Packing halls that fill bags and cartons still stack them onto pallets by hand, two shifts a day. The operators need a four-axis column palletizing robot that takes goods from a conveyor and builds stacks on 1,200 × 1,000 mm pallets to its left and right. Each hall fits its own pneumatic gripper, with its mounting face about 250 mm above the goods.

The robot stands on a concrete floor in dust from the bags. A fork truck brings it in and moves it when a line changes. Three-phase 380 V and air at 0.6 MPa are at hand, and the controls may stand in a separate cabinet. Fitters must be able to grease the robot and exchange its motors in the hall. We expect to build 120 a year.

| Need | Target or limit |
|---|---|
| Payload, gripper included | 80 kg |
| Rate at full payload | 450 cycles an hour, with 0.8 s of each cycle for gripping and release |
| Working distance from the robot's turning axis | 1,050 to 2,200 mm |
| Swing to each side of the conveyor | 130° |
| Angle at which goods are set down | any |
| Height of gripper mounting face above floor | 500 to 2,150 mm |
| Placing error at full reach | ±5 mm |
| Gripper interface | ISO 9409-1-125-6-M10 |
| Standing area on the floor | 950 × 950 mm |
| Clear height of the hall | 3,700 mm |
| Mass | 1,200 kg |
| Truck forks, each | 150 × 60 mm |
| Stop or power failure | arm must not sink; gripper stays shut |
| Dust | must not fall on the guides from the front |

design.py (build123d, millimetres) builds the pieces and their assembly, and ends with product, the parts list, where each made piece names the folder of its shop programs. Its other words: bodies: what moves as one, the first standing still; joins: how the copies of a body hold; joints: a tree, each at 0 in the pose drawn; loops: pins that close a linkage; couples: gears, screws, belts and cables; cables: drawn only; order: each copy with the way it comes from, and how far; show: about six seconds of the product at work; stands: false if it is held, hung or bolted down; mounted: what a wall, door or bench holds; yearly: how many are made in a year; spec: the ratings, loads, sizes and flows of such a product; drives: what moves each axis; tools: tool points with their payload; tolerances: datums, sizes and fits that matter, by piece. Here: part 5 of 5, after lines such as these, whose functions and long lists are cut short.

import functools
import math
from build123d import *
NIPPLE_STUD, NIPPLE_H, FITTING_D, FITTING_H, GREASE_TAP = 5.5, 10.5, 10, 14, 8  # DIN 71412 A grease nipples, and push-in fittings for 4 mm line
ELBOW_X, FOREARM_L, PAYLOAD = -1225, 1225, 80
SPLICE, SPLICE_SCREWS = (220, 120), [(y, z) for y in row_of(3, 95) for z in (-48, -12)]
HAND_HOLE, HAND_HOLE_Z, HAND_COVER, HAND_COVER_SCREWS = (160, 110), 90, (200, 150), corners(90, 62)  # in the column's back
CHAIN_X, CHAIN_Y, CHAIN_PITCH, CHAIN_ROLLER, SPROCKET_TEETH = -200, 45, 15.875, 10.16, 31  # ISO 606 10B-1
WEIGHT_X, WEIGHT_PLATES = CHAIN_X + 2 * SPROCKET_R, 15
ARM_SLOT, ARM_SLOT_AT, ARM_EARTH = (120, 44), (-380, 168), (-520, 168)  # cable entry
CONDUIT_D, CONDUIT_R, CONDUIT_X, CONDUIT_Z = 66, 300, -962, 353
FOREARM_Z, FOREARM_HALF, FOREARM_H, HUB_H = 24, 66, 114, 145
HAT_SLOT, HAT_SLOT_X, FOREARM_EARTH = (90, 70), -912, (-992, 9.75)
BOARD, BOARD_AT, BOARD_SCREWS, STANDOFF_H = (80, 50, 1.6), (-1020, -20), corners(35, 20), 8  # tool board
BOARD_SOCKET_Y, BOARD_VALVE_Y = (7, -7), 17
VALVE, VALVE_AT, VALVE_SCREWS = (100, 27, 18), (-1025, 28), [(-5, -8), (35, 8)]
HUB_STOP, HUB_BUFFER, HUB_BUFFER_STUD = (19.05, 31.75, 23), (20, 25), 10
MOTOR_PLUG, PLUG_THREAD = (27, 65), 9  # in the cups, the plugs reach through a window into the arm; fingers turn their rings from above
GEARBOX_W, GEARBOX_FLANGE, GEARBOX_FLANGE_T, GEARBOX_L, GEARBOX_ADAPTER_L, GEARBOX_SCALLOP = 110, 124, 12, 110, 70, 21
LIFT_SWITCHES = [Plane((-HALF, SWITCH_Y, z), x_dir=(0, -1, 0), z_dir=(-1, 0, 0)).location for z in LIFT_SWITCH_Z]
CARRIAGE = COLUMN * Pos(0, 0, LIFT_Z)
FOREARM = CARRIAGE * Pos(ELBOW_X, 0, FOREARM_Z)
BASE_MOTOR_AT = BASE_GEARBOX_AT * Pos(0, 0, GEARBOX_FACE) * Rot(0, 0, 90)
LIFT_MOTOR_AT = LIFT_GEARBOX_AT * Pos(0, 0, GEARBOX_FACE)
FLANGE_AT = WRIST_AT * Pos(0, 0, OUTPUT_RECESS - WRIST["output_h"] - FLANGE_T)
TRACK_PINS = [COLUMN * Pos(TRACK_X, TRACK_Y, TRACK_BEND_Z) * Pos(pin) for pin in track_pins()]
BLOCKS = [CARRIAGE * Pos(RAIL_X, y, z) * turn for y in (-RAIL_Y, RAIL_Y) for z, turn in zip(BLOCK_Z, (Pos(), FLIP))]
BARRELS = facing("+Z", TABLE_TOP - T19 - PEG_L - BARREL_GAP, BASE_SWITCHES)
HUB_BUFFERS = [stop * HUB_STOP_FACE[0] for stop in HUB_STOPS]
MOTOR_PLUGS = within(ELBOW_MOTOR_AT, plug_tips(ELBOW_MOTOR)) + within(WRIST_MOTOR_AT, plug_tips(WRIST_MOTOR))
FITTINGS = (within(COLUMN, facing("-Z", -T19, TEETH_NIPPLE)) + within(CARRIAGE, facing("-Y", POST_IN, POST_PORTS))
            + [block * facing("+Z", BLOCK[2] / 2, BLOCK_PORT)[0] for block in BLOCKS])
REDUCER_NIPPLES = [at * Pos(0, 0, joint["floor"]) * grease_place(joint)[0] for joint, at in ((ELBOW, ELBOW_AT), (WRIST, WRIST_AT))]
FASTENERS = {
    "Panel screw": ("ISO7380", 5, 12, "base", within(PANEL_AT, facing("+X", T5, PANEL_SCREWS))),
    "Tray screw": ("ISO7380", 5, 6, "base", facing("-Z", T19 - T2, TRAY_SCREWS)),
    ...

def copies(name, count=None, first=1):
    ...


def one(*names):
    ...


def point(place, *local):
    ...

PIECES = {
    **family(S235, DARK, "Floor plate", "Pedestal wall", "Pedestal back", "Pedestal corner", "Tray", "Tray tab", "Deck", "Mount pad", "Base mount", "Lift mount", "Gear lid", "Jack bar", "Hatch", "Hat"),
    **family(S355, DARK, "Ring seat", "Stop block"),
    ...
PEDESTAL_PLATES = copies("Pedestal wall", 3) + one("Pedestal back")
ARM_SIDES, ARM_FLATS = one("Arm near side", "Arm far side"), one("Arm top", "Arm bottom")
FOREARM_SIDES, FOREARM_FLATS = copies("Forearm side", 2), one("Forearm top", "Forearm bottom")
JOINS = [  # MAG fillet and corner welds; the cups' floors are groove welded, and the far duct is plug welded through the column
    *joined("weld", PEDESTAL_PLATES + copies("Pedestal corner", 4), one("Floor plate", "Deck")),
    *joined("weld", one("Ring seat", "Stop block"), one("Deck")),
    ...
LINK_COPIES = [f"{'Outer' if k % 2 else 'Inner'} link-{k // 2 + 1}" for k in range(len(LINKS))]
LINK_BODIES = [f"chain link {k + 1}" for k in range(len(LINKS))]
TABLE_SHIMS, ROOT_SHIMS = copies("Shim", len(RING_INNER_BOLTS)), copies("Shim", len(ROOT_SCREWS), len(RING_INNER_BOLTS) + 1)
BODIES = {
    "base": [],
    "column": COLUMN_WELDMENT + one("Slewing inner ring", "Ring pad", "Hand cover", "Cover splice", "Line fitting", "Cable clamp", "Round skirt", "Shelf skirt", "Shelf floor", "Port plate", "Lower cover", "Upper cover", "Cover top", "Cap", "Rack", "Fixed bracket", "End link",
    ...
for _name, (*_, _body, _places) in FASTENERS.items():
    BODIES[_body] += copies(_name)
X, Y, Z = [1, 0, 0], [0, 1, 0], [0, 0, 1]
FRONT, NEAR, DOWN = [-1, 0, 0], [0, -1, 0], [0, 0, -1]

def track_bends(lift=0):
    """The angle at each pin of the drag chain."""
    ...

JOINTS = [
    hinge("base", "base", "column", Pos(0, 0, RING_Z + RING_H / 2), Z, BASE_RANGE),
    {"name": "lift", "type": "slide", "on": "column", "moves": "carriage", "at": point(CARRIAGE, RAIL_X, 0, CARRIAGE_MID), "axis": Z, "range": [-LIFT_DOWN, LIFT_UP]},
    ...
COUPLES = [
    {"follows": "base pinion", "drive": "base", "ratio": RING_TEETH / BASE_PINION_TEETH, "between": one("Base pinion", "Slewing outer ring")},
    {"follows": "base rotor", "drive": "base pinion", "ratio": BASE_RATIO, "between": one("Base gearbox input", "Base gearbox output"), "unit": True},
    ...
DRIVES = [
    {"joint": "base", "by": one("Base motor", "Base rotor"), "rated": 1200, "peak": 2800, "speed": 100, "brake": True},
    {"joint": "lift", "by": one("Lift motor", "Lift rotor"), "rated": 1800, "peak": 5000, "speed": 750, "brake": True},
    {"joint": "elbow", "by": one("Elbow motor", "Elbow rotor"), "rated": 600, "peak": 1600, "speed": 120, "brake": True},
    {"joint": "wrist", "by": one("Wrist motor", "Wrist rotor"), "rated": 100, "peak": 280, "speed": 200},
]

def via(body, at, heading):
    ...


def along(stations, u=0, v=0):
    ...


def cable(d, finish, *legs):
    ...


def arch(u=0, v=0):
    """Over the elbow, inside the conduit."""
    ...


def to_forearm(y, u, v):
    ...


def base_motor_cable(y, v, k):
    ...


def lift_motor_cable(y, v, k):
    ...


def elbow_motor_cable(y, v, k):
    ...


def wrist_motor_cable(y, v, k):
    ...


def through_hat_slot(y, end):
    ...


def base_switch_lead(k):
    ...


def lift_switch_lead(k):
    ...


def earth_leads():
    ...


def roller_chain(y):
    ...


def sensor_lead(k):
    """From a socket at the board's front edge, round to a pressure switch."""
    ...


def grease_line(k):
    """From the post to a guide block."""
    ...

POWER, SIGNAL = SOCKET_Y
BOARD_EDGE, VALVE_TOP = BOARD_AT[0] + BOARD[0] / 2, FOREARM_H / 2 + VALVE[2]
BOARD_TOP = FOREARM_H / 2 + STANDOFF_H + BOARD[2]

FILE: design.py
CABLES = [
    cable(10, "black rubber", base_motor_cable(POWER, 0.5, 0)), cable(7, "black rubber", base_motor_cable(SIGNAL, -0.5, 1)),
    cable(10, "black rubber", lift_motor_cable(POWER, -0.5, 0)), cable(7, "black rubber", lift_motor_cable(SIGNAL, 0.5, 1)),
    cable(10, "black rubber", elbow_motor_cable(POWER, 0.5, 0)), cable(7, "black rubber", elbow_motor_cable(SIGNAL, -0.5, 1)),
    cable(8, "black rubber", wrist_motor_cable(POWER, 0.5, 0)), cable(7, "black rubber", wrist_motor_cable(SIGNAL, -0.5, 1)),
    cable(7, "grey plastic", to_forearm(SIGNAL, -1, 0.5), through_hat_slot(BOARD_AT[1], (BOARD_EDGE - 4, BOARD_AT[1], BOARD_TOP + 4))),
    cable(10, "blue plastic", to_forearm(0, -1, -0.5), through_hat_slot(VALVE_AT[1] - 5, (VALVE_AT[0] + VALVE[0] / 2 - 10, VALVE_AT[1], VALVE_TOP - VALVE[2] / 2))),
    cable(3, "black plastic", [via("forearm", (BOARD_AT[0], BOARD_AT[1] + BOARD_VALVE_Y, BOARD_TOP + 7), Z), via("forearm", (BOARD_AT[0], (BOARD_AT[1] + BOARD_VALVE_Y + VALVE_AT[1]) / 2, BOARD_TOP + 24), Y),
                               via("forearm", (BOARD_AT[0], VALVE_AT[1], VALVE_TOP), DOWN)]),
    *[cable(2.5, "black plastic", sensor_lead(k)) for k in range(2)],
    *[cable(4, "black plastic", lead(k)) for lead, count in ((base_switch_lead, len(BARRELS)), (lift_switch_lead, len(LIFT_SWITCHES))) for k in range(count)],
    *[cable(4, "#9bb52e plastic", lead) for lead in earth_leads()],
    cable(CONDUIT_D, "#7d8a97 plastic", arch()),
    *[cable(CHAIN_ROLLER, "blackened steel", roller_chain(y)) for y in (-CHAIN_Y, CHAIN_Y)],  # roller chains 10B-1
    *[cable(4, "white plastic", grease_line(k)) for k in range(len(BLOCKS))],  # polyamide grease lines
    cable(4, "white plastic", along([("column", FITTINGS[0] * Pos(0, 0, FITTING_H + out)) for out in (-5, 11)])),  # the spout over the slewing ring's teeth
]


# ---------------------------------------------------------------- order of assembly
def put(names, way, travel):
    return {"put": names, "from": way, "travel": travel}


def start(*names):
    return {"put": list(names)}


def group(name, *steps):
    return {"group": name, "steps": [s for step in steps for s in (step if isinstance(step, list) else [step])]}


def way_out(place, length=1):
    return [round(v * length, 4) + 0 for v in Plane(place).z_dir]


def screw_in(name, first=0, last=None, travel=None):
    """One step for each way from which these fasteners come."""
    _, _, length, _, places = FASTENERS[name]
    ways = {}
    for copy, place in list(zip(copies(name), places))[first:last]:
        ways.setdefault(tuple(way_out(place)), []).append(copy)
    return [put(names, list(way), travel or max(length, 25) + 2) for way, names in ways.items()]


def by_path(names, *path):
    return {"put": names, "path": [list(move) for move in path]}


def screw_in_from_side(name, centre):
    """Each comes in sideways, into the scallop of its corner."""
    _, _, length, _, places = FASTENERS[name]
    return [{"put": [copy], "path": [point(Pos(Plane(p).z_dir * (length + 2))), point(Pos(p.position - centre.position))]} for copy, p in zip(copies(name), places)]


def nut_up(anchors, nuts):
    """Each chain anchor goes in with its upper nut; the lower nut locks it."""
    return [put(copies(nuts)[::2], Z, 20), put(anchors, Z, 80), put(copies(nuts)[1::2], DOWN, 40)]


def each(names, way, travel):
    return [put([name], way, travel) for name in names]


def gear_drive(axis, way, motor_at, gear_copy, holder, *more):
    back = [-v for v in way]
    return group(f"{axis.lower()} drive", start(*one(*(f"{axis} gearbox {p}" for p in ("housing", "adapter", "input", "output")))),
                 put(one(f"{axis} motor", f"{axis} rotor"), way, 50), screw_in_from_side(f"{axis} motor screw", motor_at * Pos(0, 0, -GEARBOX_FLANGE_T)),
                 put(one(f"{axis} set screw"), list(Plane(FASTENERS[f"{axis} set screw"][4][0]).z_dir), 60), put(one(f"{axis} mount"), back, 110), screw_in(f"{axis} gearbox screw"),
                 put([gear_copy], back, 70), put([holder], back, 30), *more)

def cycloidal_drive(axis, k, *seals):
    side = way_out(REDUCER_NIPPLES[k])
    return [group(f"{axis.lower()} reducer", start(*one(*(f"{axis} reducer {p}" for p in ("case", "output")))), put(one(f"{axis} O-ring"), Z, 50), screw_in(f"{axis} grease plug")),
            put([f"@{axis.lower()} reducer"], DOWN, 90), *screw_in(f"{axis} case screw"),
            group(f"{axis.lower()} motor", start(f"{axis} adapter-1"), put(one(f"{axis} seal"), Z, 30), put(one(f"{axis} motor", f"{axis} rotor"), Z, 60), *seals, screw_in(f"{axis} motor screw"),
                  put(one(f"{axis} reducer input"), DOWN, 90), put(one(f"{axis} set screw"), side, 110), put([f"Reducer nipple-{k + 1}"], side, 30)),
            put([f"@{axis.lower()} motor"], Z, 200), *screw_in(f"{axis} adapter screw", travel=200)]


def motor_plugs(k, slot, way):
    """A pair of plugs comes in by the cables' slot, and along the arm."""
    for copy, plug in zip(copies("Motor plug", 2, k + 1), MOTOR_PLUGS[k:]):
        to_slot = slot.position - (plug * Pos(0, 0, MOTOR_PLUG[1] / 2 - PLUG_THREAD)).position
        yield by_path([copy], (100, 0, 0), (round(to_slot.X - 100, 3), 0, round(to_slot.Z, 3)), Vector(way) * 150)


# The robot is built on an open stand, so that its base is fitted out from below.
# The roller chains are hooked on once the head is in, and cables and conduit are drawn in before the small covers; neither has a step here
ORDER = group(
    "robot",
    group("pedestal", start("Floor plate-1"), put(copies("Tray tab", 4), Z, 20), put(PEDESTAL_PLATES, Z, 50), put(copies("Pedestal corner", 4), Z, 150), put(one("Deck"), Z, 50),
          put(one("Ring seat", "Stop block"), Z, 50)),
    start("@pedestal"),
    put(["Base buffer-1"], NEAR, 20), put(["Base buffer-2"], Y, 20),
    put(one("Slewing outer ring", "Slewing inner ring"), Z, 80), screw_in("Outer ring screw"), put(one("Grease nipple"), Z, 20),
    group("pad", start("Ring pad-1"), put(copies("Pad dowel"), Z, 30)), put(["@pad"], Z, 40), put(TABLE_SHIMS, Z, 20),

    group("tube", start("Column-1"), put(one("Near duct", "Far duct"), DOWN, 1200), put(one("Near strip", "Far strip", "Buffer seat"), FRONT, 50),
          put(copies("Sleeve backing", 2) + ["Lock pad-1"], NEAR, 40), put(copies("Sleeve backing", 2, 3) + ["Lock pad-2"], Y, 40), put(one("Strap eye"), X, 40)),
    group("column", start("Turntable-1"), put(one("Stop peg"), DOWN, 50), put(["@tube"], Z, 50), put(copies("Gusset", 2), NEAR, 80), put(copies("Gusset", 2, 3), Y, 80)),
    group("column with spout", start("@column"), put(one("Line fitting"), DOWN, 20), put(["Grease nipple-2"], Z, 20)),
    put(["@column with spout"], Z, 120), *[screw_in("Inner ring screw", first, last, 80) for first, last in ((0, 6), (6, 10), (10, None))], put(copies("Access plug", 2), Z, 30),
    put(copies("Base switch", len(BARRELS)) + one("Loop clamp", "Earth terminal"), DOWN, 200), put(copies("Switch nut", len(BARRELS)) + one("Earth washer"), DOWN, 200),
    screw_in("Loop clamp screw", travel=200), screw_in("Base earth screw", travel=200),
    group("panel", start("Connector panel-1"), put(one("Power socket", "Signal socket", "Air inlet"), X, 30), screw_in("Socket screw"), put(one("Air inlet nut"), FRONT, 30), put(one("Non-return valve"), X, 30)),
    put(["@panel"], X, 40), screw_in("Panel screw"),
    by_path(one("Cable clamp"), (0, 0, HAND_HOLE_Z - 20), (300, 0, 0)), by_path(copies("Clamp screw"), (0, 0, HAND_HOLE_Z - 20), (300, 0, 0)),
    put(one("Mount pad"), Z, 20), gear_drive("Base", Z, BASE_MOTOR_AT, "Base pinion-1", "End washer-1", screw_in("Base pinion screw")), put(["@base drive"], Z, 130), screw_in("Base mount screw"),
    {"put": one("Round skirt"), "path": [[0, 0, 200], [0, 700, 0]]}, screw_in("Round skirt screw"),
    group("shelf", start("Shelf skirt-1"), put(one("Shelf floor"), DOWN, 20)), put(["@shelf"], NEAR, 170), screw_in("Shelf skirt screw"),
    group("ports", start("Port plate-1"), put(copies("Grommet", 2), NEAR, 20)), put(["@ports"], NEAR, 20), screw_in("Port screw"),

    put(copies("Rail", 2), FRONT, 150), screw_in("Rail screw"), put(copies("Guide block", 4), Z, 1400), put(one("Rack"), FRONT, 150), screw_in("Rack screw"),
    put(copies("Line fitting", 4, 6)[::2], Z, 20), put(copies("Line fitting", 4, 6)[1::2], DOWN, 20), put(copies("Cover foot", 2), Z, 20), screw_in("Foot screw"),
    put(["Lift buffer-1"], Z, 25), put(["Lift buffer-2"], DOWN, 25), put(copies("Lift switch", 3) + one("Switch grommet"), FRONT, 40), screw_in("Lift switch screw"),
    group("inner carriage", start("Inner plate-1"), put(one("Cheek", "Post") + copies("Lug", 2), X, 60), screw_in("Inner plate screw"),
          nut_up(copies("Chain anchor", 2), "Carriage anchor nut"), put(copies("Line fitting", 4, 2), NEAR, 20), put(copies("Grease nipple", 4, 3), Y, 20),
          put(copies("Cover slider", 4), FRONT, 20), screw_in("Slider screw", 0, 4)),
    put(["@inner carriage"], FRONT, 120), screw_in("Block screw"),

    group("weight top", start("Weight end-2"), nut_up(copies("Chain anchor", 2, 3), "Weight anchor nut")),
    group("counterweight", start("Weight end-1"), each(copies("Weight plate", WEIGHT_PLATES - 2) + ["@weight top"], Z, 40), put(copies("Tie rod"), Z, 440), screw_in("Tie nut"),
          put(copies("Guide shoe", 4), DOWN, 20), put(copies("Guide shoe", 4, 5), Z, 20), screw_in("Shoe washer"), screw_in("Shoe screw")),
    put(["@counterweight"], Z, 2000),
    group("head", start("Sprocket shaft-1"), put(copies("Sprocket key", 2), Z, 20), put(["Sprocket-1"], NEAR, 50), put(["Sprocket-2"], Y, 50),
          put(one("Head bearing inner", "Head bearing outer"), NEAR, 30), put(["Head bearing inner-2", "Head bearing outer-2"], Y, 30),
          put(one("Near head plate"), NEAR, 30), put(one("Far head plate"), Y, 30)),
    put(["@head"], Z, 200), screw_in("Head screw"),
    group("cover", start("Upper cover-1"), put(one("Cover splice"), X, 30), put(one("Cover top"), Z, 30)),
    put(one("Lower cover"), FRONT, 120), screw_in("Cover screw"), by_path(["@cover"], (0, 0, SPLICE[1]), (-120, 0, 0)), screw_in("Splice screw"), put(one("Cap"), Z, 30), screw_in("Cap screw"),

    group("pinion", start("Pinion housing-1"), put(copies("Housing dowel"), FRONT, 20), put(one("Pinion seal"), X, 20), put(one("Lift bearing inner", "Lift bearing outer"), FRONT, 60), put(one("Outer spacer", "Inner spacer"), FRONT, 50),
          put(["Lift bearing inner-2", "Lift bearing outer-2"], FRONT, 30), put(one("Lift pinion"), X, 90), put(one("Gear spacer"), FRONT, 40),
          put(one("Gear case"), FRONT, 50), screw_in("Housing screw"), put(["Transfer gear-2"], FRONT, 40), put(["Cone lock-2"], FRONT, 30),
          put(one("Idler pin"), FRONT, 40), put(copies("Cover slider", 2, 5), X, 20), screw_in("Slider screw", 4, 6)),
    by_path(["@pinion"], (0, 22, 0), (-140, 0, 0)), screw_in("Case dowel"), screw_in("Case screw"), put(one("Pinion guard"), X, 40), screw_in("Guard screw"), put(copies("Grease nipple", 3, 7), Y, 20),
    group("idler", start("Idler gear-1"), put(["Lift bearing inner-3", "Lift bearing outer-3"], FRONT, 30)),
    put(["@idler"], FRONT, 40), put(["Gear spacer-2"], FRONT, 30), put(one("Gear lid"), FRONT, 30), screw_in("Long lid screw"), screw_in("Lid screw"), put(one("Lid seal"), FRONT, 20),
    group("front", start("Front plate-1"), put(copies("Root dowel"), FRONT, 30), put(copies("Cover slider", 2, 7), X, 20), screw_in("Slider screw", 6, 8)),
    put(["@front"], FRONT, 50), screw_in("Front plate screw"),
    screw_in("Side dowel", 3), put(one("Side plate"), NEAR, 30), screw_in("Side plate screw"),
    screw_in("Side dowel", 0, 3),  # with the screws tight, these three holes are drilled and reamed through the side plate into front plate and cheek, and pinned
    gear_drive("Lift", FRONT, LIFT_MOTOR_AT, "Transfer gear-1", "Cone lock-1"), put(["@lift drive"], FRONT, 60), screw_in("Lift mount screw"),
    put(one("Jack bar"), FRONT, 30), screw_in("Jack bar screw"), screw_in("Jack screw"), screw_in("Jack lock nut"),

    group("inner arm", start("Elbow cup-1"), put(one("Elbow floor"), DOWN, 40), put(ARM_FLATS, X, 40), put([ARM_SIDES[0]], NEAR, 30), put([ARM_SIDES[1]], Y, 30), put(one("Root flange"), X, 30),
          put(copies("Arm rib", 2), NEAR, 80), put(copies("Arm rib", 2, 3), Y, 80), put(copies("Arm crest", 2), Z, 50)),
    put(["@inner arm"], FRONT, 40), put(copies("Root screw"), FRONT, 300), put(ROOT_SHIMS[:2], NEAR, 80), put(ROOT_SHIMS[3:5], Y, 80), put(ROOT_SHIMS[2::3], Z, 60),
    put(one("Elbow stop peg"), DOWN, 40), cycloidal_drive("Elbow", 0), list(motor_plugs(0, CARRIAGE * Pos(ARM_SLOT_AT[0], 0, ARM_SLOT_AT[1]), Y)),
    group("hub floor", start("Hub floor-1"), put(copies("Hub stop", 2), Z, 30)),
    group("forearm", start("Hub-1"), put(["@hub floor"], Z, 60), put(["Forearm bottom-1"], FRONT, 40), put(FOREARM_SIDES, FRONT, 40), put(one("Forearm top"), Z, 40), put(one("Wrist cup"), FRONT, 60),
          put(one("Wrist floor"), DOWN, 30), put(copies("Hub rib", 2) + copies("Wrist rib", 2), NEAR, 80), put(copies("Hub rib", 2, 3) + copies("Wrist rib", 2, 3), Y, 80)),
    group("forearm with buffers", start("@forearm"), [by_path([copy], way_out(p, HUB_BUFFER_STUD + 1), (0, 0, 40)) for copy, p in zip(copies("Hub buffer", 2), HUB_BUFFERS)]),
    put(["@forearm with buffers"], DOWN, 60), screw_in("Hub screw"),
    cycloidal_drive("Wrist", 1, put(copies("Screw seal", 4), DOWN, 40)), list(motor_plugs(2, FOREARM * Pos(HAT_SLOT_X, 0, FOREARM_H / 4), Z)),
    put(one("Flange dowel"), DOWN, 20), put(one("Tool flange"), DOWN, 30), screw_in("Flange screw"),

    put(one("Column edge guard", "Arm edge guard") + copies("Earth terminal", 2, 2), Y, 20), put(copies("Earth washer", 2, 2), Y, 20), screw_in("Column earth screw"), screw_in("Arm earth screw"),
    put(["Forearm edge guard-1", "Earth terminal-4"], Z, 20), put(["Earth washer-4"], Z, 20), screw_in("Forearm earth screw"),
    put(one("Fixed bracket"), Y, 30), screw_in("Fixed bracket screw"), put(one("Moving bracket"), Y, 30), screw_in("Moving bracket screw"),
    put(copies("End link", 2) + LINK_COPIES, Y, 160), screw_in("Fixed end screw"), screw_in("Moving end screw"), put(one("Arm grommet", "Forearm grommet"), Z, 20),
    put(copies("Standoff", 4) + one("Gripper valve"), Z, 20), screw_in("Valve screw"), put(copies("Pressure switch", 2), Z, 20), put(one("Tool board"), Z, 20), screw_in("Board screw"),
    put(one("Hat", "Hatch"), Z, 50), screw_in("Hat screw"), screw_in("Hatch screw"),
    put(one("Hand cover"), X, 30), screw_in("Hand cover screw"), put(one("Tray"), DOWN, 30), screw_in("Tray screw"),
    put(copies("Fork sleeve", 2), NEAR, 40), put(copies("Fork sleeve", 2, 3), Y, 40), screw_in("Sleeve screw"),
)["steps"]

# ---------------------------------------------------------------- show
# One cycle: down to the conveyor, up, over to the pallet, set down on a high layer, and back. Base, lift, elbow, wrist, seconds.
# At full payload all the way, it asks 2130 N m of the base at most and 1130 as r.m.s., and 3100 and 1670 N of the lift: 500 cycles an hour.
CYCLE = [(0, 0, 0, 0, 0), (-70, -500, 60, 10, 1.4), (-70, -900, 60, 10, 0.9), (15, -240, 10, -30, 1.5), (85, 380, -85, 90, 1.4), (85, 180, -85, 90, 0.6), (0, 0, 0, 0, 1.4)]


def glide(start, end, steps=10):
    for k in range(1, steps + 1):
        share = (1 - math.cos(math.pi * k / steps)) / 2
        pose = {axis: a + (b - a) * share for axis, a, b in zip(("base", "lift", "elbow", "wrist"), start, end)}
        links = [(link, now - drawn) for link, now, drawn in zip(LINK_BODIES, track_bends(pose["lift"]), track_bends())]
        yield {"move": {joint: round(value, 2) for joint, value in [*pose.items(), *links[1:-1]]}, "seconds": end[-1] / steps, "steady": True}


product = {
    "name": "Column palletizing robot",
    "yearly": 120,
    "pieces": PIECES,
    "bodies": BODIES,
    "joins": JOINS,
    "joints": JOINTS,
    "loops": [{"between": [LINK_BODIES[-1], "carriage"], "at": point(TRACK_PINS[-1]), "axis": Y}],
    "couples": COUPLES,
    "drives": DRIVES,
    "tools": [{"on": "Tool flange-1", "at": point(FLANGE_AT), "payload_kg": PAYLOAD}],
    "cables": CABLES,
    "order": ORDER,
    "tolerances": {"together": [["Side plate", "Front plate"], ["Side plate", "Cheek"]]},  # all their dowel holes but the pilot's; the three pieces then stay a set
    "show": [step for start, end in zip(CYCLE, CYCLE[1:]) for step in glide(start, end)],
    "stands": False,  # anchored to the floor
    "mounted": ["Floor plate-1"],
    "spec": {"grams": 1012000,
             "size": [None, None, 3200], "mates": [["Tool flange-1", "PCD 125"]]},
}
